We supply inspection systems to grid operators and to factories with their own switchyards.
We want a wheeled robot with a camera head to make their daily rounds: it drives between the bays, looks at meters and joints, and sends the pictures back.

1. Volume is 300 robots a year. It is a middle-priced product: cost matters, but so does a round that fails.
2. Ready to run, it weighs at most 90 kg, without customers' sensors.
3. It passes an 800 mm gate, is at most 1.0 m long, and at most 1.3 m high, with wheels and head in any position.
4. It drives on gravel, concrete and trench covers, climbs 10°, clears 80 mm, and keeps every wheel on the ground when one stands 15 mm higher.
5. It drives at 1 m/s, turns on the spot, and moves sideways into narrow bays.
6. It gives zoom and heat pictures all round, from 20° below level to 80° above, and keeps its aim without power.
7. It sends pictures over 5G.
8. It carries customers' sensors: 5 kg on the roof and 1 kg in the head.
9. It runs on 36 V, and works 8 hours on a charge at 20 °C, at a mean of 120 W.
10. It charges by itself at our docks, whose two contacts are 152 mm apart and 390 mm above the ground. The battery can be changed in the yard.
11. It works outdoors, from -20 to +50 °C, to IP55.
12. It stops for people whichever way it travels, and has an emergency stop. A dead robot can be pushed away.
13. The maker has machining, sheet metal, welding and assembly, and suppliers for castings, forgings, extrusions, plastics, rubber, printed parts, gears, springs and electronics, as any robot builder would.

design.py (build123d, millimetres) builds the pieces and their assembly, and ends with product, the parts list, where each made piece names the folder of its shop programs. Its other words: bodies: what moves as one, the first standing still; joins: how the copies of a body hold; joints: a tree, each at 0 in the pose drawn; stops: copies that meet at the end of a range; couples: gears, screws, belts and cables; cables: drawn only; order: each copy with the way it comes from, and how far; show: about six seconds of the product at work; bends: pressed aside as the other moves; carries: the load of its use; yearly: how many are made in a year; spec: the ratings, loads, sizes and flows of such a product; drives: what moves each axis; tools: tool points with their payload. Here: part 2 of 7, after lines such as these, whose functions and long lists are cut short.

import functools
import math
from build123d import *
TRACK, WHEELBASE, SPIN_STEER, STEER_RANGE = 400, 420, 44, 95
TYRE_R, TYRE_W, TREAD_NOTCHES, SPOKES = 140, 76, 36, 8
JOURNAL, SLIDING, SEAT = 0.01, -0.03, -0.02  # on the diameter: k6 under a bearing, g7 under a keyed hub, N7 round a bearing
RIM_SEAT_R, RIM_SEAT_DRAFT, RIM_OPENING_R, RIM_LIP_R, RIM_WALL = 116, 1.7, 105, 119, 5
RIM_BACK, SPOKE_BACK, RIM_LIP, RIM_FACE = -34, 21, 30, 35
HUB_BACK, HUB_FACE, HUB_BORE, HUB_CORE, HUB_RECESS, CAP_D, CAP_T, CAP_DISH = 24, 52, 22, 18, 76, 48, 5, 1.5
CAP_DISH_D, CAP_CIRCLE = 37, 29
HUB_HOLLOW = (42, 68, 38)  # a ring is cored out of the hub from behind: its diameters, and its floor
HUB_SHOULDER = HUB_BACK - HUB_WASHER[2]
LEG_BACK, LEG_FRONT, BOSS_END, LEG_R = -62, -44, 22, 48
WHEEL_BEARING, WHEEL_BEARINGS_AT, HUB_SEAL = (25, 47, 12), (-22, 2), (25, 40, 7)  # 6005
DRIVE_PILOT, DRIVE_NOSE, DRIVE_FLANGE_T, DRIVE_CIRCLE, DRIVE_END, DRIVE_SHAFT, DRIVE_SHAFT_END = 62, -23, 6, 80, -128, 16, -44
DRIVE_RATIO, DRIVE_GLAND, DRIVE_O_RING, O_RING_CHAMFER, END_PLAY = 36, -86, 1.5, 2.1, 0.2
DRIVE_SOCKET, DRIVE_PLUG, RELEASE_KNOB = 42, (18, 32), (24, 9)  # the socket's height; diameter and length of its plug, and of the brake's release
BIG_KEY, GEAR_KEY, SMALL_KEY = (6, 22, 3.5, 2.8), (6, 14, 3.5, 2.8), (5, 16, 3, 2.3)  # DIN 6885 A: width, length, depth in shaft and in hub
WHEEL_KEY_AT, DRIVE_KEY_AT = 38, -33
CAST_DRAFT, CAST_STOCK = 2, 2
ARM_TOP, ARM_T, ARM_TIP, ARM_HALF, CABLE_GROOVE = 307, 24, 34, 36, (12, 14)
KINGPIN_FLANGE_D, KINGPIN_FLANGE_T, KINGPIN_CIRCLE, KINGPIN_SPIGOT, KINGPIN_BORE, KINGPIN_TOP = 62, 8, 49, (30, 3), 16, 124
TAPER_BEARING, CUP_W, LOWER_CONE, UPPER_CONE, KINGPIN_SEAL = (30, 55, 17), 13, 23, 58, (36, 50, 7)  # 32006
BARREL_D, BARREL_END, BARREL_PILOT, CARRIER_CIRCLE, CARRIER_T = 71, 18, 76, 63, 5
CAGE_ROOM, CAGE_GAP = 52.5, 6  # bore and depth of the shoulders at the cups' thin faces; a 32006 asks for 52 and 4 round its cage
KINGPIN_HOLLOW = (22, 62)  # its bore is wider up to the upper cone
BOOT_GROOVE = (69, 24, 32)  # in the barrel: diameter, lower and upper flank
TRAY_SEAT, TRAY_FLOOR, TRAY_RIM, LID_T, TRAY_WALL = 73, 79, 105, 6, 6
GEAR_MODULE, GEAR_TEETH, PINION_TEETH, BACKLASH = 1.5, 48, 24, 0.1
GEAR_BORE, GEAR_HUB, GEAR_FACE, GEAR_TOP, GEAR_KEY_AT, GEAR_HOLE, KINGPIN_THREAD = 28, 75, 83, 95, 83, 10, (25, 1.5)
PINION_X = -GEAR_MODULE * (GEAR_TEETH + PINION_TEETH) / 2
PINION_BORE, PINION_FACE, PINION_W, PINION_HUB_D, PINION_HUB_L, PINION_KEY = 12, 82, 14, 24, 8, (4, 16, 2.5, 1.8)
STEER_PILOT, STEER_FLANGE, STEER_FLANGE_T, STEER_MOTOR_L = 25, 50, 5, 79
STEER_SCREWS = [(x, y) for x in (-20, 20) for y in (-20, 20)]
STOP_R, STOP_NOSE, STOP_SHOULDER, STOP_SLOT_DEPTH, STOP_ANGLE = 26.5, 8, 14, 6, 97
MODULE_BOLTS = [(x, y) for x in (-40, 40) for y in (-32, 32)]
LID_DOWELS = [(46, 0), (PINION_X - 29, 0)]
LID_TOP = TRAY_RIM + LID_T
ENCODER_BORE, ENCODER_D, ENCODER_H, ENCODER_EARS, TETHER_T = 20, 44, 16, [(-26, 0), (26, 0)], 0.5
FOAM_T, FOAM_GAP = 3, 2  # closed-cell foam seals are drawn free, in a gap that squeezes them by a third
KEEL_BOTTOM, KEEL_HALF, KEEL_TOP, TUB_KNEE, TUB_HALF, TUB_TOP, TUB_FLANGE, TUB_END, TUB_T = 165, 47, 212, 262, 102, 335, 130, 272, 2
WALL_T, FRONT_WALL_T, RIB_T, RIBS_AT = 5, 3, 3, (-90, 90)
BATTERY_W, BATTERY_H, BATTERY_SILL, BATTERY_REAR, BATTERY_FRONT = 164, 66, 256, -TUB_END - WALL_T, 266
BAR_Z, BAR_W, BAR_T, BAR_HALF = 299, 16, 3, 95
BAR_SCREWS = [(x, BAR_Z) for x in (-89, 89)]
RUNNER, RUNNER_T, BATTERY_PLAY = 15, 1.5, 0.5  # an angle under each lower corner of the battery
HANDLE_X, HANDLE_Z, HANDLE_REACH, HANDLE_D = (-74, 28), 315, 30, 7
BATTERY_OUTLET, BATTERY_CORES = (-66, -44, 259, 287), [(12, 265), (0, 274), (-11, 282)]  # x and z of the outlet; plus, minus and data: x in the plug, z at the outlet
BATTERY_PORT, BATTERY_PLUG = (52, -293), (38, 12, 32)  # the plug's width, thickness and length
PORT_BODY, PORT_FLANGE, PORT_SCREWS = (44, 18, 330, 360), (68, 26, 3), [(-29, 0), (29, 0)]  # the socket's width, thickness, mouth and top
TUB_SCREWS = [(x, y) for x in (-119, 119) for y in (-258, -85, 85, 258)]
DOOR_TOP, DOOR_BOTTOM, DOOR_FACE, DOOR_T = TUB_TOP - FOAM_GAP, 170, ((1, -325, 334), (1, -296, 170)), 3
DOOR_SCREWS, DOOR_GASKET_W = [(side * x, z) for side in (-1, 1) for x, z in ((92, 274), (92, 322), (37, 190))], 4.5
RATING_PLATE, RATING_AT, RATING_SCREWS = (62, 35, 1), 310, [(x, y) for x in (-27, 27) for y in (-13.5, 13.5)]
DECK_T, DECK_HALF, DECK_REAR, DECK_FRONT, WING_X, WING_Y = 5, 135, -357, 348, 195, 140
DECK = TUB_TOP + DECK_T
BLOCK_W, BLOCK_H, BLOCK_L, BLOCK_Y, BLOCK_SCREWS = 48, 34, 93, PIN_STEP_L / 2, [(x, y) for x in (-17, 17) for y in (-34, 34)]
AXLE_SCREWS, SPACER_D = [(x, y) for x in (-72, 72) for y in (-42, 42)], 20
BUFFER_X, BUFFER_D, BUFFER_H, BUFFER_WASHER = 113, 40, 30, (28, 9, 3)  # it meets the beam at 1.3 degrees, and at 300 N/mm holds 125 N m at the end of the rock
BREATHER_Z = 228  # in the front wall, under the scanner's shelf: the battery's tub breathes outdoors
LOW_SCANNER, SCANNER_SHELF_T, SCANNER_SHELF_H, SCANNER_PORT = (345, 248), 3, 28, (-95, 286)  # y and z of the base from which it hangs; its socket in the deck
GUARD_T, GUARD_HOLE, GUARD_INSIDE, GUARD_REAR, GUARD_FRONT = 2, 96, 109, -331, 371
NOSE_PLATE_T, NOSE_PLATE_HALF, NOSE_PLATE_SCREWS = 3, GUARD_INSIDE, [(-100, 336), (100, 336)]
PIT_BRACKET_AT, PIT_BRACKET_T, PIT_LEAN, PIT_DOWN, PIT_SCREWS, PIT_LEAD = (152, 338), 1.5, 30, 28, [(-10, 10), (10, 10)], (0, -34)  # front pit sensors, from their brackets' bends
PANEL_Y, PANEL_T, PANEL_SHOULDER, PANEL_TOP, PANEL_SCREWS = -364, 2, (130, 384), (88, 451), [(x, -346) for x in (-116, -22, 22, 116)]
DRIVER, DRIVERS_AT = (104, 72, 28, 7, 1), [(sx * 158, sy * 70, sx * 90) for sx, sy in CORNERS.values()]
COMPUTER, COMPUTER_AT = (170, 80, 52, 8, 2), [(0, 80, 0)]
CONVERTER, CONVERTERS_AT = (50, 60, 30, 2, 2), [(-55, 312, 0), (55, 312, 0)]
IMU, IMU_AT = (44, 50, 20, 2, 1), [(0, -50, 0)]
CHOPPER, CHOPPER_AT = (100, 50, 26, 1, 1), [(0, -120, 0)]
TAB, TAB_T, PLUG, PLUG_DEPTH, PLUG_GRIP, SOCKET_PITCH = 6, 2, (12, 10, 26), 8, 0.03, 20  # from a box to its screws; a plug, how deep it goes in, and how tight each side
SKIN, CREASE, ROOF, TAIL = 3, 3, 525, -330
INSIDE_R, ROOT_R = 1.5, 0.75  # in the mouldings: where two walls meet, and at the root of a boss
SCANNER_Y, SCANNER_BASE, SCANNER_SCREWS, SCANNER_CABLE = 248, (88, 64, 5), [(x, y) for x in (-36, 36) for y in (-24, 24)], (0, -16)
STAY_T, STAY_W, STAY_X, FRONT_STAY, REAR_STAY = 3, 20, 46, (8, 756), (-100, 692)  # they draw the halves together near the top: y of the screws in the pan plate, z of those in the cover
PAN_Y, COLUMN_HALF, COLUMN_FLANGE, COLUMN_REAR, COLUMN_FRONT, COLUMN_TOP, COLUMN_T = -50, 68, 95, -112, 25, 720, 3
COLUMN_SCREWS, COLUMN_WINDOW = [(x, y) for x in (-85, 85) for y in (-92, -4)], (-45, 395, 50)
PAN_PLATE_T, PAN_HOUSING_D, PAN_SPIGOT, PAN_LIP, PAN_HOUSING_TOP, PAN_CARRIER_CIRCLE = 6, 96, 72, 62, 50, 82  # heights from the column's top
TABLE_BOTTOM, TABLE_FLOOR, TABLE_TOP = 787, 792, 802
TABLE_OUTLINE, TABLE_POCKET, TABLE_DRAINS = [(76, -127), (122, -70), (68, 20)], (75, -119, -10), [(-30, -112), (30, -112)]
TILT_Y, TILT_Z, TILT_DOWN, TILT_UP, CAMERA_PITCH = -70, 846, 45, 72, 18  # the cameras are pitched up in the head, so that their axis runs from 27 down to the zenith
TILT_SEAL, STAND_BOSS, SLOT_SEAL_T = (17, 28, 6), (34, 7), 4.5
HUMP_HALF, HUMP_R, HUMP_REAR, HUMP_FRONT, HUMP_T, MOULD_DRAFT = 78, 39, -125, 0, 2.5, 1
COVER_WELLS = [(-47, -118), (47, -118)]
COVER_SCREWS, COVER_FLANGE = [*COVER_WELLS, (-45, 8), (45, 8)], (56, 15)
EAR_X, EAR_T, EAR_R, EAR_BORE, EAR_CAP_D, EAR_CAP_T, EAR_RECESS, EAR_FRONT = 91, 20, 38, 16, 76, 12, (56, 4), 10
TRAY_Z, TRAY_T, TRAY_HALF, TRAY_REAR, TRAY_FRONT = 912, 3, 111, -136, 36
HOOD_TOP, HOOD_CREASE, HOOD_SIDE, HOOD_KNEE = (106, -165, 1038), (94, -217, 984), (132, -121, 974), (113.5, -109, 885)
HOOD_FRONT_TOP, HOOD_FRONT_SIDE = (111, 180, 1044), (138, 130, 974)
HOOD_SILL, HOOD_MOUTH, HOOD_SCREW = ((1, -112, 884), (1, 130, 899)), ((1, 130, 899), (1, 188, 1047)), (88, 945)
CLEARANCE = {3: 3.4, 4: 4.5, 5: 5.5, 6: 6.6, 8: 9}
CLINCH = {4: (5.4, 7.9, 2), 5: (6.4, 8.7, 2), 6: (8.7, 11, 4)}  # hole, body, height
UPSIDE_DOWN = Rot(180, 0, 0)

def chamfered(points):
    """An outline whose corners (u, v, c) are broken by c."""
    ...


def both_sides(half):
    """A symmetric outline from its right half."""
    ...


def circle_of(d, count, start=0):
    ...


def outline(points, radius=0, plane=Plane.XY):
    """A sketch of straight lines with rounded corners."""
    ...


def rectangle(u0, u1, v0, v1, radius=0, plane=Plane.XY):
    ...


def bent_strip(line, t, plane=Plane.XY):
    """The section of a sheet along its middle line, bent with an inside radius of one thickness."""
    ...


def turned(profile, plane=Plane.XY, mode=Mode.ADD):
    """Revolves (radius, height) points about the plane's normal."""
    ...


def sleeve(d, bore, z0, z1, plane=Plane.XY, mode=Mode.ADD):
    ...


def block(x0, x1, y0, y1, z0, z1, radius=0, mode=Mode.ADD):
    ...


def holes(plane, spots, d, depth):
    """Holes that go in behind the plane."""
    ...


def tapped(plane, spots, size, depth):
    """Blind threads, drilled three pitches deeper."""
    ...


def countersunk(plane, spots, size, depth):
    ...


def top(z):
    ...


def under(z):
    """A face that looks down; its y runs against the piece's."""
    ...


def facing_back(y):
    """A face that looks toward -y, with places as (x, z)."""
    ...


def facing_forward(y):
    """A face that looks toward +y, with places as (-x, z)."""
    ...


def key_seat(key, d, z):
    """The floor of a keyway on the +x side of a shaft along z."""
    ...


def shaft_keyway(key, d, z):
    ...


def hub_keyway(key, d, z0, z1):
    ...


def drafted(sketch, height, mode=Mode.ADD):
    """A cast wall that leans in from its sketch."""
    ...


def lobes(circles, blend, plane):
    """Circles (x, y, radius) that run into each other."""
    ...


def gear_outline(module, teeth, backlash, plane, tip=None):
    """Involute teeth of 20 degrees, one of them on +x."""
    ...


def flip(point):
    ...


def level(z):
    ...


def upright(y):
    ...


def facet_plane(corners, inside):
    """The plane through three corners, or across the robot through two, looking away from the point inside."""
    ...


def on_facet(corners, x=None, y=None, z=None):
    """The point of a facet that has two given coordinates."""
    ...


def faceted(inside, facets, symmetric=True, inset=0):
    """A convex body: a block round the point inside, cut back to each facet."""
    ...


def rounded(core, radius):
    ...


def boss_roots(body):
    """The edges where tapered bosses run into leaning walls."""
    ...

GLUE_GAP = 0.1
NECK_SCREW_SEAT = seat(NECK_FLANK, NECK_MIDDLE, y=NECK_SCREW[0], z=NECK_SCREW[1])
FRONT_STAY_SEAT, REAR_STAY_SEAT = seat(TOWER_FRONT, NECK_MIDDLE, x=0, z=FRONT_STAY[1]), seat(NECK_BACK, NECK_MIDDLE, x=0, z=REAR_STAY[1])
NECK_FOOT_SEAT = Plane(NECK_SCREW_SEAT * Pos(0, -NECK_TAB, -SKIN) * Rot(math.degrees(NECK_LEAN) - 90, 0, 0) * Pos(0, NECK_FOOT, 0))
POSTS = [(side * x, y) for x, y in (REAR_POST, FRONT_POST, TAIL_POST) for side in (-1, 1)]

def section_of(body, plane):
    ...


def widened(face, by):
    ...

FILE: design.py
def stay(cover, foot, toward, half, xs):
    """From its screws in the pan plate to the inside of a cover, and along that to the cover's screws."""
    face, floor = cover.offset(-SKIN - STAY_T / 2), COLUMN_TOP + PAN_PLATE_T + STAY_T / 2
    corner = face.origin - face.y_dir * (face.origin.Z - floor) / face.y_dir.Z
    tip = face.origin + (face.origin - corner).normalized() * 9
    with BuildPart() as bracket:
        extrude(bent_strip([(tip.Y, tip.Z), (corner.Y, floor), (foot - 8 * toward, floor)], STAY_T, Plane.YZ), half, both=True)
        holes(top(floor + STAY_T / 2), [(x, foot) for x in xs], CLEARANCE[5], STAY_T)
        holes(cover.offset(-SKIN), [(x, 0) for x in xs], CLINCH[5][0], STAY_T)
    return bracket.part


def make_front_stay():
    return stay(FRONT_STAY_SEAT, FRONT_STAY[0], 1, STAY_X + STAY_W / 2, (-STAY_X, STAY_X))


def make_rear_stay():  # one each side
    return stay(REAR_STAY_SEAT, REAR_STAY[0], -1, STAY_W / 2, (0,))


NECK_TAB_SEAT = Plane(NECK_FOOT_SEAT.location.inverse() * NECK_SCREW_SEAT.offset(-SKIN).location)

HOOD_MIDDLE = (0, 0, 970)
HOOD_FLANK, HOOD_SHOULDER, HOOD_BACK = (HOOD_SIDE, HOOD_FRONT_SIDE, HOOD_KNEE), (HOOD_TOP, HOOD_SIDE, HOOD_FRONT_SIDE), (HOOD_CREASE, HOOD_KNEE)


@functools.cache
def hood_room(radius=0):
    facets = [(HOOD_TOP, HOOD_FRONT_TOP), HOOD_SHOULDER, HOOD_FLANK, (HOOD_TOP, HOOD_CREASE), (HOOD_TOP, HOOD_CREASE, HOOD_SIDE), (HOOD_CREASE, HOOD_SIDE, HOOD_KNEE), HOOD_BACK, level(876), upright(210)]
    return rounded(faceted(HOOD_MIDDLE, facets, inset=radius), radius)


def hood_bosses():
    """The screw bosses inside the back, and the wells that open them from outside."""
    seats = [facing_back(TRAY_REAR).shift_origin((side * HOOD_SCREW[0], TRAY_REAR, HOOD_SCREW[1])) for side in (-1, 1)]
    bosses = [Solid.make_cone(6.3, 7.3, 55, s) & hood_room() for s in seats]
    wells = [Solid.make_cone(4.1, 5.1, 60, s.offset(SKIN)).fuse(Solid.make_cylinder(CLEARANCE[4] / 2, SKIN, s)) for s in seats]
    return bosses, wells


def hood_notch():
    """The recess between the ears."""
    return Solid.make_loft([rectangle(-half, half, 860, z, plane=facing_back(y)).wire() for y, half, z in ((-100, EAR_X - 1, TRAY_Z - 1), (-160, EAR_X + 2, TRAY_Z + 2))])


def make_hood():
    bosses, wells = hood_bosses()
    with BuildPart() as hood:
        add(rounded(hood_room(), SKIN))
        add(hood_room(INSIDE_R), mode=Mode.SUBTRACT)
        for edge in (HOOD_SILL, HOOD_MOUTH):
            split(bisect_by=facet_plane(edge, HOOD_MIDDLE), keep=Keep.BOTTOM)
        add(bosses)
        fillet(boss_roots(hood.part), ROOT_R)
        add([*wells, hood_notch()], mode=Mode.SUBTRACT)
    return hood.part


def hump_outline(wall):
    """The pan cover's side view, wall inside its skin."""
    with BuildSketch(Plane.YZ) as side:
        with Locations((TILT_Y, TILT_Z)):
            Circle(HUMP_R - wall)
        Polygon((HUMP_REAR + 1.03 * wall, TABLE_TOP - wall), (HUMP_FRONT - wall, TABLE_TOP - wall), (HUMP_FRONT - 3 - wall, 834 - wall / 2), (TILT_Y, TILT_Z), align=None)
        make_hull(side.edges())
    return side.sketch


def hump(wall):
    body = extrude(hump_outline(wall), HUMP_HALF, both=True, mode=Mode.PRIVATE)
    for side in (-1, 1):
        body = body.split(Plane((side * (HUMP_HALF - wall), 0, TABLE_TOP), z_dir=(side, 0, math.tan(math.radians(MOULD_DRAFT)))), Keep.BOTTOM)
    return body


def hump_room():
    room = hump(HUMP_T).solid()
    return room.fillet(HUMP_T / 2, room.edges().filter_by(lambda edge: edge.center().Z > TABLE_TOP))


def shaft_slots(reach=HUMP_HALF):
    """They pass over the stands' bosses, and widen downward."""
    r = STAND_BOSS[0] / 2 + 0.75
    with BuildSketch(Plane.YZ) as slot:
        with Locations((TILT_Y, TILT_Z)):
            Circle(r)
        Polygon((TILT_Y - r - 2.5, TABLE_TOP), (TILT_Y + r + 2.5, TABLE_TOP), (TILT_Y, TILT_Z), align=None)
        make_hull(slot.edges())
    return extrude(slot.sketch, reach, both=True, mode=Mode.PRIVATE)


COVER_RIM = TABLE_TOP + FOAM_GAP  # it stands on four pads, and its rim on the gasket


def cover_wells():
    """The rear screws lie sunk in the slope."""
    return [Solid.make_cone(4.1, 4.9, 45, Plane((x, y, COVER_RIM + HUMP_T))) for x, y in COVER_WELLS]


def make_pan_cover():
    half, reach = COVER_FLANGE
    with BuildPart() as cover:
        add(hump(0))
        block(-half, half, HUMP_FRONT - 6, HUMP_FRONT + reach, COVER_RIM, COVER_RIM + HUMP_T, 4)
        fillet(cover.edges().filter_by(Axis.X).sort_by_distance((0, HUMP_FRONT, COVER_RIM + HUMP_T))[0], INSIDE_R)
        add([hump_room(), shaft_slots()], mode=Mode.SUBTRACT)
        add([Solid.make_cone(5.7, 6.5, 45, Plane((x, y, COVER_RIM))) & hump(0) for x, y in COVER_WELLS])
        split(bisect_by=top(COVER_RIM))
        fillet(boss_roots(cover.part), ROOT_R)
        add([Solid.make_cone(3.9, 4, FOAM_GAP, Plane((x, y, TABLE_TOP))) for x, y in COVER_SCREWS])
        add(cover_wells(), mode=Mode.SUBTRACT)
        holes(top(COVER_RIM + HUMP_T), COVER_SCREWS, CLEARANCE[4], HUMP_T + FOAM_GAP)
    return cover.part


def make_cover_gasket():  # it is stuck on the turntable
    half, rear, front = HUMP_HALF + 0.5, HUMP_REAR - 1, HUMP_FRONT + 1
    with BuildPart() as gasket:
        extrude(outline(chamfered([(-half, rear, 3), (half, rear, 3), (half, front), (-half, front)]), 1, top(TABLE_TOP)), FOAM_T)
        block(-TABLE_POCKET[0], TABLE_POCKET[0], rear + 3.7, front - 5, TABLE_TOP, TABLE_TOP + FOAM_T, 1, Mode.SUBTRACT)
    return gasket.part


def make_slot_seal():  # it is stuck on a stand, round its boss, and closes the cover's slot
    half, foot = STAND_BOSS[0] / 2 + 8, TILT_Z - COVER_RIM - 0.3
    with BuildPart() as seal:
        extrude(outline(chamfered([(-half, 1 - half, 8), (half, 1 - half, 8), (half, foot), (-half, foot)]), 2), SLOT_SEAL_T)
        holes(top(SLOT_SEAL_T), [(0, 0)], STAND_BOSS[0], SLOT_SEAL_T)
    return seal.part


DOOR_PLANE = Plane(on_facet(DOOR_FACE, x=0, z=RATING_AT), (1, 0, 0), facet_plane(DOOR_FACE, (0, 0, 250)).z_dir)
DOOR_SEAT = -TUB_END - WALL_T
DOOR_RIM = DOOR_SEAT - FOAM_GAP  # it stands on six pads, and its rim on the gasket


def door_body(wall):
    """The battery door's bulge: an upper box on a keel, both leaning in toward the face."""
    def inset(inside, facets):
        body = faceted(inside, [upright(DOOR_RIM + wall), level(DOOR_TOP + wall)])
        for corners in facets:
            for side in (corners, [flip(c) for c in corners]) if len(corners) == 3 else (corners,):
                body = body.split(facet_plane(side, inside).offset(-wall), Keep.BOTTOM)
        return body
    knee, waist = (TUB_HALF, DOOR_SEAT, TUB_KNEE), (KEEL_HALF, DOOR_SEAT, KEEL_TOP)
    box = inset((0, -290, 290), [DOOR_FACE, (knee, (TUB_HALF, DOOR_SEAT, DOOR_TOP), (83, -322, TUB_KNEE)), (knee, waist, (KEEL_HALF - 6, -304, 215)), level(200)])
    keel = inset((0, -285, 220), [DOOR_FACE, (waist, (KEEL_HALF, DOOR_SEAT, DOOR_BOTTOM), (KEEL_HALF - 6, -304, KEEL_TOP)), ((1, DOOR_SEAT, DOOR_BOTTOM - 1), (1, *DOOR_FACE[1][1:]))])
    return box.fuse(keel).clean()


def door_room():
    room = door_body(DOOR_T).solid()
    return room.fillet(INSIDE_R, room.edges().filter_by(lambda edge: edge.center().Y < DOOR_RIM and edge.center().Z < DOOR_TOP))


def door_wells():
    """The screws lie sunk in the door's sides."""
    seats = [facing_back(DOOR_SEAT).shift_origin((x, DOOR_SEAT, z)) for x, z in DOOR_SCREWS]
    return [Solid.make_cone(4.5, 5.4, 50, s.offset(FOAM_GAP + DOOR_T)).fuse(Solid.make_cylinder(CLEARANCE[4] / 2, FOAM_GAP + DOOR_T, s)) for s in seats]


def door_moulding():
    outside = door_body(0)
    with BuildPart() as door:
        add(outside)
        add(door_room(), mode=Mode.SUBTRACT)
        for x, z in DOOR_SCREWS:
            pad = facing_back(DOOR_SEAT).shift_origin((x, DOOR_SEAT, z))
            add([Solid.make_cone(6.8, 7.7, 50, pad) & outside, Solid.make_cone(4.8, 5, FOAM_GAP, pad)])
        for x, y in RATING_SCREWS:
            add(Solid.make_cone(2.2, 2.4, 12, Plane(DOOR_PLANE.from_local_coords((x, y, -4)) + Vector(0, 5, 0), z_dir=(0, -1, 0))) & outside)
        fillet(boss_roots(door.part), ROOT_R)
        add(door_wells(), mode=Mode.SUBTRACT)
    return door.part


def make_battery_door():
    with BuildPart() as door:
        add(door_moulding())
        holes(DOOR_PLANE, RATING_SCREWS, 1.7, 7)
    return door.part


def make_door_gasket():  # it is stuck on the rear wall
    with BuildPart() as gasket:
        edge = outline(both_sides([(KEEL_HALF, DOOR_BOTTOM - 2), *TUB_OUTLINE[1:]]), plane=facing_back(DOOR_SEAT)).face()
        inner = outline(both_sides([(KEEL_HALF - DOOR_GASKET_W, DOOR_BOTTOM + 6), *tub_line(DOOR_GASKET_W)[1:], (TUB_HALF - DOOR_GASKET_W, TUB_TOP)]), plane=facing_back(DOOR_SEAT)).face()
        extrude(edge - inner, FOAM_T, dir=(0, -1, 0))
    return gasket.part


def make_door_top_seal():  # it is stuck under the deck
    rim, room = (section_of(door_body(wall), top(DOOR_TOP - 1)).moved(Pos(0, 0, FOAM_GAP + 1)) for wall in (0, DOOR_T))
    with BuildPart() as seal:
        extrude(widened(rim, 1) - widened(room, -2), FOAM_T, dir=(0, 0, -1))
        split(bisect_by=facing_back(DOOR_SEAT - FOAM_T))
    return seal.part


def make_rating_plate():
    with BuildPart() as plate:
        block(-RATING_PLATE[0] / 2, RATING_PLATE[0] / 2, -RATING_PLATE[1] / 2, RATING_PLATE[1] / 2, 0, RATING_PLATE[2], 2)
        holes(top(RATING_PLATE[2]), RATING_SCREWS, 2.5, RATING_PLATE[2])
    return plate.part


# ======== Wheel and leg. Z is the axle, outward from the tyre's middle; Y is up.
ARM_Y = ARM_TOP - TYRE_R
RIM_SEAT_BACK = RIM_SEAT_R - RIM_SEAT_DRAFT


def make_tyre():
    half, shoulder = TYRE_W / 2, TYRE_R - 2.5
    with BuildPart() as tyre:
        with BuildSketch(Plane.XZ) as section:
            with BuildLine():
                Polyline((shoulder, half), (RIM_LIP_R + 1, half), (RIM_LIP_R + GLUE_GAP, RIM_LIP - GLUE_GAP), (RIM_SEAT_R + GLUE_GAP, RIM_LIP - GLUE_GAP), (RIM_SEAT_BACK + GLUE_GAP, RIM_BACK), (RIM_SEAT_BACK + 2, -half), (shoulder, -half))
                ThreePointArc((shoulder, -half), (TYRE_R, 0), (shoulder, half))
            make_face()
            fillet(section.vertices().filter_by(lambda v: v.X > shoulder - 0.1), 6)
        revolve(axis=Axis.Z)
        notch = extrude(outline([(TYRE_R + 1, half - 16), (TYRE_R - 4.5, half - 13), (TYRE_R - 8, half + 1), (TYRE_R + 1, half + 1)], plane=Plane.XZ), 4, both=True, mode=Mode.PRIVATE)
        with PolarLocations(0, TREAD_NOTCHES):
            add([notch, notch.mirror(Plane.XY)], mode=Mode.SUBTRACT)
    return tyre.part


def rim_casting():
    inside, (boss, hollow, floor) = RIM_SEAT_R - RIM_WALL, HUB_HOLLOW
    with BuildPart() as rim:
        turned([(RIM_SEAT_BACK, RIM_BACK), (RIM_SEAT_R, RIM_LIP), (RIM_LIP_R, RIM_LIP), (RIM_LIP_R - 0.2, RIM_FACE, 1), (RIM_OPENING_R + 0.5, RIM_FACE, 1.5), (RIM_OPENING_R, SPOKE_BACK), (inside - 2, SPOKE_BACK, 2.5), (inside, RIM_BACK)])
        turned([(HUB_CORE / 2 - 1, SPOKE_BACK), (46, SPOKE_BACK), (45, RIM_LIP + 2), (38, HUB_FACE - 9), (29, HUB_FACE), (28, HUB_FACE + CAST_STOCK), (HUB_CORE / 2, HUB_FACE + CAST_STOCK)])
        with BuildSketch(top(SPOKE_BACK)) as spoke:
            SlotArc(Edge.make_three_point_arc((40, -2), (74, 7), (RIM_OPENING_R + 2, -5)), 8)
        spoke = extrude(spoke.sketch, RIM_LIP + 1 - SPOKE_BACK, taper=2 * CAST_DRAFT, mode=Mode.PRIVATE)
        with PolarLocations(0, SPOKES):
            add(spoke)
        turned([(boss / 2, SPOKE_BACK), (HUB_RECESS / 2, SPOKE_BACK), (hollow / 2, floor, 3), (boss / 2 + 1, floor, 3)], mode=Mode.SUBTRACT)
    return rim.part


CAP_SCREWS = circle_of(CAP_CIRCLE, 4, 45)
RIM_TURNING = [(0, SPOKE_BACK), (HUB_RECESS / 2, SPOKE_BACK), (HUB_RECESS / 2 - 3, HUB_BACK), (HUB_BORE / 2 + 0.8, HUB_BACK), (HUB_BORE / 2, HUB_BACK + 0.8), (HUB_BORE / 2, HUB_FACE), (32, HUB_FACE), (32, HUB_FACE + CAST_STOCK), (0, HUB_FACE + CAST_STOCK)]


def make_rim():
    with BuildPart() as rim:
        add(rim_casting())
        turned(RIM_TURNING, mode=Mode.SUBTRACT)
        hub_keyway(BIG_KEY, HUB_BORE, HUB_BACK, HUB_FACE)
        tapped(top(HUB_FACE), CAP_SCREWS, 3, 10)
    return rim.part


def make_hub_cap():
    r, bore = CAP_D / 2, CLEARANCE[8] / 2
    with BuildPart() as cap:
        turned([(bore, 0), (r, 0), (r, CAP_T, 1.5), (CAP_DISH_D / 2 + CAP_DISH, CAP_T), (CAP_DISH_D / 2, CAP_T - CAP_DISH), (bore, CAP_T - CAP_DISH)])
        countersunk(top(CAP_T - CAP_DISH), CAP_SCREWS, 3, CAP_T - CAP_DISH)
    return cap.part


def make_hub_shaft():
    drive, journal, seat, collar = (DRIVE_SHAFT + SLIDING) / 2, (WHEEL_BEARING[0] + JOURNAL) / 2, (HUB_BORE + SLIDING) / 2, 15
    back, front = WHEEL_BEARINGS_AT
    with BuildPart() as shaft:
        turned([(0, DRIVE_SHAFT_END), (drive, DRIVE_SHAFT_END, 0.8), (drive, back), (journal, back, 0.8), (journal, back + WHEEL_BEARING[2]), (collar, back + WHEEL_BEARING[2]), (collar, front),
                (journal, front), (journal, HUB_SHOULDER, 0.3), (seat, HUB_SHOULDER), (seat, HUB_FACE - 1, 0.8), (0, HUB_FACE - 1)])
        tapped(top(HUB_FACE - 1), [(0, 0)], 8, 20)
        shaft_keyway(BIG_KEY, HUB_BORE, WHEEL_KEY_AT)
        shaft_keyway(SMALL_KEY, DRIVE_SHAFT, DRIVE_KEY_AT)
    return shaft.part


def make_wheel_spacer():  # between the outer rings, as long as the shaft's collar, so that no press passes the balls
    r, low = WHEEL_BEARING[1] / 2 - 0.1, WHEEL_BEARINGS_AT[0] + WHEEL_BEARING[2]
    with BuildPart() as spacer:
        turned([(r - 2.4, low), (r, low, 0.4), (r, WHEEL_BEARINGS_AT[1], 0.4), (r - 2.4, WHEEL_BEARINGS_AT[1])])
    return spacer.part


LEG_PARTING, LEG_CROWN, LEG_BEARING_END = LEG_BACK - CAST_STOCK, 5.5, WHEEL_BEARINGS_AT[1] + WHEEL_BEARING[2]
LEG_CORE = [(0, LEG_PARTING), (29.7, LEG_PARTING), (28.3, DRIVE_NOSE - CAST_STOCK), (22, DRIVE_NOSE - CAST_STOCK), (20.7, LEG_BEARING_END - CAST_STOCK), (18, LEG_BEARING_END - CAST_STOCK), (17.8, BOSS_END - 4), (0, BOSS_END - 4)]
ARM_SEAT = Plane((0, ARM_Y, 0), x_dir=(0, 0, 1), z_dir=(0, 1, 0))  # the steering's frame, as the leg has it
KINGPIN_SCREWS, DRIVE_SCREWS = circle_of(KINGPIN_CIRCLE, 4, 45), circle_of(DRIVE_CIRCLE, 4, 45)


def leg_casting():
    crown, parting = ARM_Y + LEG_CROWN, top(LEG_PARTING)
    lean = math.acos(LEG_R / math.hypot(ARM_HALF, ARM_Y - ARM_T)) - math.atan2(ARM_Y - ARM_T, ARM_HALF)
    touch = (LEG_R * math.cos(lean), -LEG_R * math.sin(lean))
    with BuildPart() as leg:
        with BuildSketch(parting) as plate:
            with BuildLine():
                Polyline(both_sides([touch, (ARM_HALF, ARM_Y - ARM_T), (ARM_HALF, crown)]))
                ThreePointArc((-touch[0], touch[1]), (0, -LEG_R), touch)
            make_face()
        drafted(plate.sketch, LEG_FRONT - LEG_PARTING)
        drafted(rectangle(-ARM_HALF, ARM_HALF, ARM_Y - ARM_T, crown, plane=parting), ARM_TIP - LEG_PARTING)
        extrude(outline([(LEG_FRONT - 1, ARM_Y - ARM_T - 5), (LEG_FRONT + 5, ARM_Y - ARM_T + 2), (LEG_FRONT - 1, ARM_Y - ARM_T + 2)], plane=Plane((0, 0, 0), (0, 0, 1), (-1, 0, 0))), ARM_HALF - 5, both=True, taper=0)
        for side in (-1, 1):
            split(bisect_by=Plane((side * 16, 0, ARM_TIP), z_dir=(side, 0, 1)), keep=Keep.BOTTOM)
        turned([(0, LEG_FRONT), (43, LEG_FRONT), (39, LEG_FRONT + 4), (38.3, DRIVE_NOSE + 3), (31.5, DRIVE_NOSE + 12), (30, BOSS_END, 2), (21, BOSS_END), (17.8, BOSS_END - 4), (0, BOSS_END - 4)])
        drafted(outline(both_sides([(31, -54), (26, ARM_T + 12 - ARM_Y)]), 8, under(LEG_FRONT)), 12, Mode.SUBTRACT)
        turned(LEG_CORE, mode=Mode.SUBTRACT)
    return leg.part


def cable_groove():
    with BuildSketch(ARM_SEAT) as groove:
        SlotCenterPoint((LEG_BACK / 2 - 5, 0), (0, 0), CABLE_GROOVE[0])
    return groove.sketch


def make_leg():
    pilot, bearing, seal = DRIVE_PILOT / 2, (WHEEL_BEARING[1] + SEAT) / 2, HUB_SEAL[1] / 2
    with BuildPart() as leg:
        add(leg_casting())
        split(bisect_by=top(LEG_BACK))
        split(bisect_by=ARM_SEAT, keep=Keep.BOTTOM)
        turned([(0, LEG_BACK), (pilot + O_RING_CHAMFER, LEG_BACK), (pilot, LEG_BACK + O_RING_CHAMFER), (pilot, DRIVE_NOSE), (bearing + 0.5, DRIVE_NOSE), (bearing, DRIVE_NOSE + 0.5), (bearing, LEG_BEARING_END), (seal, LEG_BEARING_END), (seal, BOSS_END), (0, BOSS_END)], mode=Mode.SUBTRACT)
        tapped(under(LEG_BACK), DRIVE_SCREWS, 5, 11)
        holes(ARM_SEAT, [(0, 0)], KINGPIN_SPIGOT[0], KINGPIN_SPIGOT[1] + 0.5)
        extrude(cable_groove(), -CABLE_GROOVE[1], mode=Mode.SUBTRACT)
        tapped(ARM_SEAT, KINGPIN_SCREWS, 6, 14)
    return leg.part


# The wheel drive, bought whole: planetary reducer, brushless motor, spring brake and encoder
DRIVE_SPLIT, DRIVE_PORT = LEG_BACK - DRIVE_FLANGE_T, Plane((0, 0, DRIVE_GLAND), z_dir=(0, 1, 0))


def make_drive_gear_case():
    r = (DRIVE_PILOT + SLIDING) / 2
    with BuildPart() as case:
        turned([(27, DRIVE_SPLIT), (46, DRIVE_SPLIT, 1), (46, LEG_BACK), (r, LEG_BACK), (r, DRIVE_NOSE - 0.3, 0.8), (23.3, DRIVE_NOSE - 0.3), (23.3, WHEEL_BEARINGS_AT[0] - END_PLAY), (21, WHEEL_BEARINGS_AT[0] - END_PLAY), (21, DRIVE_NOSE - 0.3), (16, DRIVE_NOSE - 0.3), (16, DRIVE_NOSE - 3), (27, DRIVE_NOSE - 3)])
        holes(top(LEG_BACK), DRIVE_SCREWS, CLEARANCE[5], DRIVE_FLANGE_T)
    return case.part


def make_drive_carrier():
    with BuildPart() as carrier:
        turned([(0, DRIVE_SHAFT_END - 1), (0, DRIVE_SHAFT_END - 4), (4.55, DRIVE_SHAFT_END - 4), (4.55, LEG_BACK), (26.95, LEG_BACK), (26.95, DRIVE_NOSE - 3.1), (15.9, DRIVE_NOSE - 3.1), (15.9, DRIVE_NOSE - 0.3), (DRIVE_SHAFT / 2, DRIVE_NOSE - 0.3, 0.5), (DRIVE_SHAFT / 2, DRIVE_SHAFT_END - 1)])
        hub_keyway(SMALL_KEY, DRIVE_SHAFT, DRIVE_SHAFT_END, DRIVE_NOSE)
    return carrier.part


def make_drive_housing():
    with BuildPart() as housing:
        turned([(0, DRIVE_END), (31, DRIVE_END, 3), (31, DRIVE_SPLIT), (4.55, DRIVE_SPLIT), (4.55, DRIVE_SPLIT - 2), (28, DRIVE_SPLIT - 2), (28, DRIVE_END + 3), (0, DRIVE_END + 3)])
        turned([(0, 29), (7, 29), (7, DRIVE_SOCKET, 0.7), (0, DRIVE_SOCKET)], DRIVE_PORT)
    return housing.part


def make_brake_release():
    """A quarter turn holds the brake open, so that a dead robot can be pushed."""
    d, length = RELEASE_KNOB
    with BuildPart() as knob:
        turned([(0, DRIVE_END - 3), (d / 2, DRIVE_END - 3, 0.5), (d / 2, DRIVE_END), (0, DRIVE_END)])
        block(-3, 3, 1 - d / 2, d / 2 - 1, DRIVE_END - length, DRIVE_END - 3, 2)
    return knob.part


def make_drive_plug():
    (d, length), mouth = DRIVE_PLUG, DRIVE_SOCKET - 8
    with BuildPart() as plug:
        turned([(7, mouth, 0.5), (d / 2, mouth), (d / 2, mouth + 14), (7.5, mouth + 15), (6, mouth + length), (0, mouth + length), (0, DRIVE_SOCKET), (7, DRIVE_SOCKET)])
    return plug.part


def make_drive_stator():
    with BuildPart() as stator:
        sleeve(56, 34, DRIVE_SPLIT - 30, DRIVE_SPLIT - 4)
        with PolarLocations(22.5, 12), Locations((0, 0, DRIVE_SPLIT - 17)):
            Box(6, 5, 26, mode=Mode.SUBTRACT)
    return stator.part


def make_drive_rotor():
    with BuildPart() as rotor:
        sleeve(9, 0, DRIVE_END + 3.1, DRIVE_SHAFT_END - 4.1)
        sleeve(33, 0, DRIVE_SPLIT - 30, DRIVE_SPLIT - 4)
    return rotor.part


def make_drive_brake():
    with BuildPart() as brake:
        sleeve(56, 9.1, DRIVE_SPLIT - 47, DRIVE_SPLIT - 33)
    return brake.part


def make_drive_encoder():
    with BuildPart() as encoder:
        sleeve(36, 9.1, DRIVE_END + 3, DRIVE_END + 11)
    return encoder.part


# ======== Steering. Z is up from the top of the leg's arm
LOWER_CUP, UPPER_CUP_TOP = LOWER_CONE + TAPER_BEARING[2] - CUP_W, UPPER_CONE + CUP_W
CARRIER_SCREWS, LID_EARS = circle_of(CARRIER_CIRCLE, 3, 90), [(y, x) for x, y in ENCODER_EARS]
GEAR_HOLES = circle_of(2 * STOP_R, 10, 126)[:4]  # they lighten the gear, between the ends of its stop groove

def make_kingpin():
    """Both cones slide on it, so that it comes out downward with its leg and leaves bearings and seal in the housing."""
    (spigot, depth), (thread, pitch), bore = KINGPIN_SPIGOT, KINGPIN_THREAD, KINGPIN_BORE / 2
    land, journal, seat, stub = KINGPIN_SEAL[0] / 2, (TAPER_BEARING[0] - JOURNAL) / 2, (GEAR_BORE + SLIDING) / 2, (ENCODER_BORE + SLIDING) / 2
    relief, hollow = thread / 2 - 0.8 * pitch, KINGPIN_HOLLOW[0] / 2
    with BuildPart() as kingpin:
        turned([(hollow, -depth, 1.5), ((spigot + SLIDING) / 2, -depth, 0.5), ((spigot + SLIDING) / 2, 0), (KINGPIN_FLANGE_D / 2, 0), (KINGPIN_FLANGE_D / 2, KINGPIN_FLANGE_T, 0.5), (land, KINGPIN_FLANGE_T), (land, LOWER_CONE, 0.5),
                (journal, LOWER_CONE), (journal, GEAR_HUB - 1, 0.5), (seat, GEAR_HUB - 1), (seat, GEAR_TOP - 3, 0.5), (relief, GEAR_TOP - 3), (relief, GEAR_TOP), (thread / 2, GEAR_TOP),
                (thread / 2, TRAY_RIM - 1, 1), (stub, TRAY_RIM - 1), (stub, KINGPIN_TOP, 0.5), (bore, KINGPIN_TOP), (bore, KINGPIN_HOLLOW[1] + 1.1), (hollow, KINGPIN_HOLLOW[1])])
        holes(top(KINGPIN_FLANGE_T), KINGPIN_SCREWS, CLEARANCE[6], KINGPIN_FLANGE_T)
        shaft_keyway(GEAR_KEY, GEAR_BORE, GEAR_KEY_AT)
    return kingpin.part


HOUSING_PARTING, GEAR_ROOM = TRAY_SEAT - CAST_STOCK, [(0, 0, 41.5), (PINION_X, 0, 23.5)]
BARREL_CORE = [(0, BARREL_END - CAST_STOCK), (26, BARREL_END - CAST_STOCK), (24, UPPER_CUP_TOP - CAST_STOCK), (23.6, TRAY_FLOOR), (0, TRAY_FLOOR)]


def steering_casting():
    r, collar, end = BARREL_D / 2, BARREL_PILOT / 2 + CAST_STOCK, BARREL_END - CAST_STOCK
    walls = [*[(x, y, room + TRAY_WALL) for x, y, room in GEAR_ROOM], *[(x, y, 9) for x, y in MODULE_BOLTS], *[(x, y, 7) for x, y in LID_DOWELS]]
    with BuildPart() as housing:
        drafted(lobes(walls, 3, top(HOUSING_PARTING)), TRAY_RIM + CAST_STOCK - HOUSING_PARTING)
        for x, y, room in [*GEAR_ROOM, (PINION_X + 16, 0, 20)]:
            turned([(0, TRAY_FLOOR), (room - 1, TRAY_FLOOR, 1.5), (room, TRAY_RIM + CAST_STOCK), (0, TRAY_RIM + CAST_STOCK)], Plane((x, y, 0)), Mode.SUBTRACT)
        turned([(0, end), (r, end), (r + 1.6, TRAY_SEAT - 11), (collar, TRAY_SEAT - 7), (collar + 0.2, HOUSING_PARTING), (0, HOUSING_PARTING)])
        turned(BARREL_CORE, mode=Mode.SUBTRACT)
    return housing.part


def make_steering_housing():
    bore = (TAPER_BEARING[1] + SEAT) / 2
    with BuildPart() as housing:
        add(steering_casting())
        block(-100, 100, -60, 60, BARREL_END, TRAY_RIM, mode=Mode.INTERSECT)
        sleeve(200, BARREL_PILOT, BARREL_END, TRAY_SEAT, mode=Mode.SUBTRACT)
        turned([(0, BARREL_END), (bore + 0.5, BARREL_END), (bore, BARREL_END + 0.5), (bore, UPPER_CUP_TOP), (CAGE_ROOM / 2, UPPER_CUP_TOP), (CAGE_ROOM / 2, TRAY_FLOOR), (0, TRAY_FLOOR)], mode=Mode.SUBTRACT)
        sleeve(BARREL_PILOT, *BOOT_GROOVE, mode=Mode.SUBTRACT)
        tapped(under(BARREL_END), [(x, -y) for x, y in CARRIER_SCREWS], 3, 8)
        holes(top(TRAY_RIM), MODULE_BOLTS, CLEARANCE[6], TRAY_RIM - TRAY_SEAT)
        holes(top(TRAY_RIM), LID_DOWELS, 4, 7)
    return housing.part


def make_cup_spacer():
    r = TAPER_BEARING[1] / 2 - 0.05
    with BuildPart() as spacer:
        turned([(24.5, LOWER_CUP + CUP_W), (r, LOWER_CUP + CUP_W, 0.4), (r, UPPER_CONE, 0.4), (24.5, UPPER_CONE)])
    return spacer.part


def make_seal_carrier():
    face, bore, spigot = BARREL_END - CARRIER_T, KINGPIN_SEAL[1] / 2, (TAPER_BEARING[1] + 2 * SLIDING) / 2
    with BuildPart() as carrier:
        turned([(bore, face, 0.5), (BARREL_D / 2, face, 0.5), (BARREL_D / 2, BARREL_END), (spigot, BARREL_END), (spigot, LOWER_CUP, 0.3),
                (CAGE_ROOM / 2, LOWER_CUP), (CAGE_ROOM / 2, LOWER_CUP - CAGE_GAP), (bore, LOWER_CUP - CAGE_GAP)])
        countersunk(under(face), [(x, -y) for x, y in CARRIER_SCREWS], 3, CARRIER_T)
    return carrier.part


def stop_slot():
    """The groove in which the lid's stud runs; its ends are the steering's hard stops."""
    with BuildSketch(top(GEAR_TOP)) as slot:
        SlotArc(Edge.make_circle(STOP_R, start_angle=-STOP_ANGLE, end_angle=STOP_ANGLE), STOP_NOSE + 1)
    return slot.sketch


def steering_gear_blank():
    tip = GEAR_MODULE * (GEAR_TEETH + 2) / 2
    with BuildPart() as blank:
        turned([(GEAR_BORE / 2, GEAR_HUB, 0.5), (19, GEAR_HUB, 0.5), (19, GEAR_FACE), (tip, GEAR_FACE), (tip, GEAR_TOP), (GEAR_BORE / 2, GEAR_TOP)])
    return blank.part


def make_steering_gear():
    with BuildPart() as gear:
        add(steering_gear_blank())
        extrude(gear_outline(GEAR_MODULE, GEAR_TEETH, BACKLASH, top(GEAR_HUB)), GEAR_TOP - GEAR_HUB, mode=Mode.INTERSECT)
        extrude(stop_slot(), -STOP_SLOT_DEPTH, mode=Mode.SUBTRACT)
        hub_keyway(GEAR_KEY, GEAR_BORE, GEAR_HUB, GEAR_TOP)
        holes(top(GEAR_TOP), GEAR_HOLES, GEAR_HOLE, GEAR_TOP - GEAR_FACE)
    return gear.part


PINION_SCREW = Plane((0, PINION_HUB_D / 2, PINION_W + PINION_HUB_L / 2), z_dir=(0, 1, 0))


def steering_pinion_blank():
    tip, end = GEAR_MODULE * (PINION_TEETH + 2) / 2, PINION_W + PINION_HUB_L
    with BuildPart() as blank:
        turned([(PINION_BORE / 2, 0), (tip, 0), (tip, PINION_W), (PINION_HUB_D / 2, PINION_W), (PINION_HUB_D / 2, end, 0.5), (PINION_BORE / 2, end, 0.5)])
    return blank.part


def make_steering_pinion():
    with BuildPart() as pinion:
        add(steering_pinion_blank())
        extrude(gear_outline(GEAR_MODULE, PINION_TEETH, BACKLASH, Plane.XY), PINION_W + PINION_HUB_L, mode=Mode.INTERSECT)
        hub_keyway(PINION_KEY, PINION_BORE, 0, PINION_W + PINION_HUB_L)
        holes(PINION_SCREW, [(0, 0)], 4, PINION_HUB_D / 2)
    return pinion.part


def make_steering_lid():
    with BuildPart() as lid:
        edge = [(53, 12), (48, 41), (0, 50), (-48, 41), (-84, 27), (-91, 6)]
        extrude(outline([*edge, *[(x, -y) for x, y in edge[::-1]]], 9, top(TRAY_RIM)), LID_T)
        holes(top(LID_TOP), [(0, 0)], ENCODER_BORE + 2, LID_T)
        holes(top(LID_TOP), MODULE_BOLTS, CLEARANCE[6], LID_T)
        holes(top(LID_TOP), [(PINION_X, 0)], STEER_PILOT, LID_T)
        holes(top(LID_TOP), [(PINION_X + x, y) for x, y in STEER_SCREWS], 4, LID_T)
        holes(top(LID_TOP), LID_EARS, 3, LID_T)
        holes(top(LID_TOP), LID_DOWELS, 4.1, LID_T)
        countersunk(top(LID_TOP), [(STOP_R, 0)], 6, LID_T)
    return lid.part


def make_stop_stud():
    shoulder, tip = GEAR_TOP + 1, GEAR_TOP - STOP_SLOT_DEPTH + 1
    with BuildPart() as stud:
        turned([(0, tip), (STOP_NOSE / 2, tip, 0.5), (STOP_NOSE / 2, shoulder), (STOP_SHOULDER / 2, shoulder, 0.5), (STOP_SHOULDER / 2, TRAY_RIM), (0, TRAY_RIM)])
        tapped(top(TRAY_RIM), [(0, 0)], 6, 7.5)
    return stud.part


def make_steering_motor():
    half = STEER_FLANGE / 2
    with BuildPart() as motor:
        block(-half, half, -half, half, 0, STEER_FLANGE_T, 4)
        turned([(0, -2), ((STEER_PILOT + SLIDING) / 2, -2, 0.3), ((STEER_PILOT + SLIDING) / 2, 1), (21, 1), (21, 46), (22.5, 46), (22.5, STEER_MOTOR_L, 3), (0, STEER_MOTOR_L)])
        holes(top(STEER_FLANGE_T), STEER_SCREWS, CLEARANCE[4], STEER_FLANGE_T)
        sleeve(PINION_BORE + 0.1, 0, -2, 14, mode=Mode.SUBTRACT)
    return motor.part


def make_steering_motor_shaft():
    end = PINION_FACE - LID_TOP
    with BuildPart() as shaft:
        turned([(0, end), (PINION_BORE / 2 - 0.01, end, 0.5), (PINION_BORE / 2 - 0.01, 13.9), (0, 13.9)])
        with BuildSketch(key_seat(PINION_KEY, PINION_BORE, end + 10)):
            SlotOverall(PINION_KEY[1], PINION_KEY[0] - 0.02)
        extrude(amount=PINION_KEY[0])
    return shaft.part


ENCODER_SCREW = Plane(Rot(0, 0, -45) * Pos((ENCODER_BORE + SLIDING) / 2 + 3, 0, ENCODER_H / 2) * Rot(0, 90, 0))  # in the hub, reached through the case


def make_encoder():
    """It rides on its shaft; a leaf of spring steel only keeps it from turning."""
    with BuildPart() as encoder:
        sleeve(ENCODER_D, 0, 1.2, ENCODER_H)
        with BuildSketch():
            SlotCenterPoint((0, 0), ENCODER_EARS[1], 8)
        extrude(amount=TETHER_T)
        block(-16, 16, -4, 4, TETHER_T, 1.2)
        holes(top(TETHER_T), ENCODER_EARS, CLEARANCE[3], TETHER_T)
        turned([(0, 0), (12.5, 0), (12.5, 2), (13.6, 2), (13.6, ENCODER_H - 2), (12.5, ENCODER_H - 2), (12.5, ENCODER_H), (0, ENCODER_H)], mode=Mode.SUBTRACT)
        holes(ENCODER_SCREW.offset(10), [(0, 0)], CLEARANCE[3], 11)
    return encoder.part


def make_encoder_hub():
    with BuildPart() as hub:
        sleeve(27, ENCODER_BORE, 2.1, ENCODER_H - 2.1)
        holes(ENCODER_SCREW.offset(1), [(0, 0)], 3, 5)
    return hub.part

# ======== Chassis, in the robot's frame
TUB_OUTLINE = [(KEEL_HALF, KEEL_BOTTOM), (KEEL_HALF, KEEL_TOP), (TUB_HALF, TUB_KNEE), (TUB_HALF, TUB_TOP)]
TUB_MITRE = TUB_T / 2 * math.tan(math.atan2(TUB_HALF - KEEL_HALF, TUB_KNEE - KEEL_TOP) / 2)


def tub_line(inset):
    """The right half of the tub's section, so far inside its outer face."""
    rise = TUB_MITRE * inset / (TUB_T / 2)
    return [(KEEL_HALF - inset, KEEL_BOTTOM + inset), (KEEL_HALF - inset, KEEL_TOP + rise), (TUB_HALF - inset, TUB_KNEE + rise)]


def make_tub():
    half = [*tub_line(TUB_T / 2), (TUB_HALF - TUB_T / 2, TUB_TOP - TUB_T / 2), (TUB_FLANGE, TUB_TOP - TUB_T / 2)]
    with BuildPart() as tub:
        extrude(bent_strip(both_sides(half[::-1]), TUB_T, Plane.XZ), TUB_END, both=True)
        holes(top(TUB_TOP), TUB_SCREWS, CLEARANCE[5], TUB_T)
    return tub.part


def battery_opening(rise, wall=0):
    half = BATTERY_W / 2 + BATTERY_PLAY + wall
    return rectangle(-half, half, BATTERY_SILL - wall, BATTERY_SILL + BATTERY_H + rise, 0.3 if wall else 1, Plane.XZ)


def end_wall(t):
    extrude(outline(both_sides(TUB_OUTLINE), 2 * TUB_T, Plane.XZ), t)
    extrude(rectangle(-TUB_HALF - 5, TUB_HALF + 5, TUB_TOP - 8, TUB_TOP, 1, Plane.XZ), t)  # closes the flanges' bends


def make_front_wall():
    with BuildPart() as wall:
        end_wall(FRONT_WALL_T)
        holes(facing_back(-FRONT_WALL_T), [(0, BREATHER_Z)], 12.2, FRONT_WALL_T)
    return wall.part


TUB_FRONT = facing_forward(TUB_END + FRONT_WALL_T)
LOW_SCANNER_SEAT = Plane((0, *LOW_SCANNER), (-1, 0, 0), (0, 0, -1))


def make_scanner_shelf():  # it is welded to the front wall
    t, (y, z) = SCANNER_SHELF_T, LOW_SCANNER
    wall = TUB_FRONT.origin.Y + t / 2
    with BuildPart() as shelf:
        extrude(bent_strip([(wall, z + SCANNER_SHELF_H), (wall, z + t / 2), (y + SCANNER_BASE[1] / 2 + 2, z + t / 2)], t, Plane.YZ), SCANNER_BASE[0] / 2 + 2, both=True)
        holes(LOW_SCANNER_SEAT, SCANNER_SCREWS, CLINCH[5][0], t)
        holes(LOW_SCANNER_SEAT, [SCANNER_CABLE], 20, t)
    return shelf.part


def make_rear_wall():
    with BuildPart() as wall:
        end_wall(WALL_T)
        extrude(battery_opening(1), WALL_T, mode=Mode.SUBTRACT)
        holes(facing_back(-WALL_T), [*DOOR_SCREWS, *BAR_SCREWS], 4, WALL_T)
        holes(facing_back(-WALL_T), [(0, KEEL_TOP + 4)], 60, WALL_T)  # the room behind the door breathes through the tub
    return wall.part


def make_battery_bar():
    with BuildPart() as bar:
        extrude(rectangle(-BAR_HALF, BAR_HALF, BAR_Z - BAR_W / 2, BAR_Z + BAR_W / 2, 3, facing_back(BATTERY_REAR)), BAR_T)
        holes(facing_back(BATTERY_REAR - BAR_T), BAR_SCREWS, CLEARANCE[4], BAR_T)
    return bar.part


def make_rib():
    inside = tub_line(TUB_T + 0.1)
    with BuildPart() as rib:
        extrude(outline(both_sides([*inside, (inside[-1][0], TUB_TOP - 8)]), 2 * TUB_T, Plane.XZ), RIB_T)
        extrude(battery_opening(20, RUNNER_T + 0.1), RIB_T, mode=Mode.SUBTRACT)
        holes(facing_back(-RIB_T), [(0, KEEL_TOP)], 60, RIB_T)
    return rib.part


def make_runner():  # it leads the battery from the door past the ribs
    with BuildPart() as runner:
        extrude(outline([(0, 0), (RUNNER, 0), (RUNNER, RUNNER_T), (RUNNER_T, RUNNER_T), (RUNNER_T, RUNNER), (0, RUNNER)]), TUB_END, both=True)
    return runner.part


def make_battery_pad():  # drawn a quarter into the battery, which it presses against the bar
    with BuildPart() as pad:
        extrude(rectangle(-70, 70, BATTERY_SILL + 8, BATTERY_SILL + BATTERY_H - 8, 5, Plane.XZ), (TUB_END - BATTERY_FRONT) / 0.75)
    return pad.part


def make_battery():
    x0, x1, z0, z1 = BATTERY_OUTLET
    with BuildPart() as battery:
        extrude(rectangle(-BATTERY_W / 2, BATTERY_W / 2, BATTERY_SILL, BATTERY_SILL + BATTERY_H, 4, facing_back(BATTERY_FRONT)), BATTERY_FRONT - BATTERY_REAR)
        block(x0, x1, BATTERY_PORT[1] - 8, BATTERY_REAR, z0, z1, 2)  # its lead's outlet
        with BuildSketch(top(HANDLE_Z - HANDLE_D / 2)):  # handle
            add(rectangle(*HANDLE_X, BATTERY_REAR - HANDLE_REACH, BATTERY_REAR + 12, 10))
            add(rectangle(HANDLE_X[0] + HANDLE_D, HANDLE_X[1] - HANDLE_D, BATTERY_REAR - HANDLE_REACH + HANDLE_D, BATTERY_REAR + 6, 4), mode=Mode.SUBTRACT)
        extrude(amount=HANDLE_D - 1)
    return battery.part


def make_battery_plug():  # its origin is at the socket's mouth
    width, t, length = BATTERY_PLUG
    with BuildPart() as plug:
        block(-width / 2, width / 2, -t / 2 - PLUG_GRIP, t / 2 + PLUG_GRIP, PLUG_DEPTH - length, PLUG_DEPTH)
    return plug.part


def make_battery_socket():
    (width, t, mouth, crown), (length, wide, flange) = PORT_BODY, PORT_FLANGE
    with BuildPart() as socket:
        block(-width / 2, width / 2, -t / 2, t / 2, mouth, crown, 3)
        block(-length / 2, length / 2, -wide / 2, wide / 2, DECK, DECK + flange, 4)
        block(-BATTERY_PLUG[0] / 2, BATTERY_PLUG[0] / 2, -BATTERY_PLUG[1] / 2, BATTERY_PLUG[1] / 2, mouth, mouth + PLUG_DEPTH, mode=Mode.SUBTRACT)
        holes(top(DECK + flange), PORT_SCREWS, CLEARANCE[4], flange)
    return socket.part


def tab_screws(size, places):
    return [(x + side * (size[0] / 2 + TAB) * math.cos(math.radians(turn)), y + side * (size[0] / 2 + TAB) * math.sin(math.radians(turn))) for x, y, turn in places for side in (-1, 1)]


AXLE_Y = WHEELBASE / 2
BOX_TABS = [spot for box in ((DRIVER, DRIVERS_AT), (COMPUTER, COMPUTER_AT), (CONVERTER, CONVERTERS_AT), (IMU, IMU_AT), (CHOPPER, CHOPPER_AT)) for spot in tab_screws(*box)]
PORT_SPOTS = [(BATTERY_PORT[0] + x, BATTERY_PORT[1] + y) for x, y in PORT_SCREWS]
REAR_AXLE_SCREWS, PIVOT_BLOCK_SCREWS = [(x, y - AXLE_Y) for x, y in AXLE_SCREWS], [(x, y + AXLE_Y + BLOCK_Y) for x, y in BLOCK_SCREWS]
BUFFERS = [(-BUFFER_X, AXLE_Y), (BUFFER_X, AXLE_Y)]


def make_deck():  # it takes the heat of the drivers, the computer and the brake chopper down into the tub
    with BuildPart() as deck:
        extrude(outline(both_sides([(DECK_HALF - 5, DECK_REAR), (DECK_HALF, -WING_Y), (WING_X, -WING_Y), (WING_X, WING_Y), (DECK_HALF, WING_Y), (DECK_HALF, DECK_FRONT)]), 6, top(TUB_TOP)), DECK_T)
        holes(top(DECK), [*TUB_SCREWS, *COLUMN_SCREWS, *NOSE_PLATE_SCREWS], 5, DECK_T)
        holes(top(DECK), [*BOX_TABS, *PANEL_SCREWS, *PORT_SPOTS], 4, DECK_T)
        holes(top(DECK), BUFFERS, 8, DECK_T)
        with BuildSketch(top(TUB_TOP)), Locations(BATTERY_PORT):
            RectangleRounded(PORT_BODY[0] + 0.6, PORT_BODY[1] + 0.6, 3)
        extrude(amount=DECK_T, mode=Mode.SUBTRACT)
        holes(top(DECK), [SCANNER_PORT], 12, DECK_T)
        holes(top(DECK), PIVOT_BLOCK_SCREWS, CLEARANCE[6], DECK_T)
        holes(top(DECK), REAR_AXLE_SCREWS, CLINCH[6][0], DECK_T)
        countersunk(under(TUB_TOP), [(x, -y) for x, y in POSTS], 5, DECK_T)
    return deck.part


GUARD_TOP = TUB_TOP - TUB_T
GUARD_SEAT = GUARD_TOP - GUARD_T
PIT_SPOTS, PIT_HOLE = ([(PIT_BRACKET_AT[0] + x, PIT_BRACKET_AT[1] + y) for x, y in spots] for spots in (PIT_SCREWS, [PIT_LEAD]))
PIT_FACE = Plane(Pos(0, 0, -PIT_BRACKET_T / 2) * Rot(PIT_LEAN, 0, 0) * Pos(0, -PIT_DOWN, -PIT_BRACKET_T / 2) * UPSIDE_DOWN)
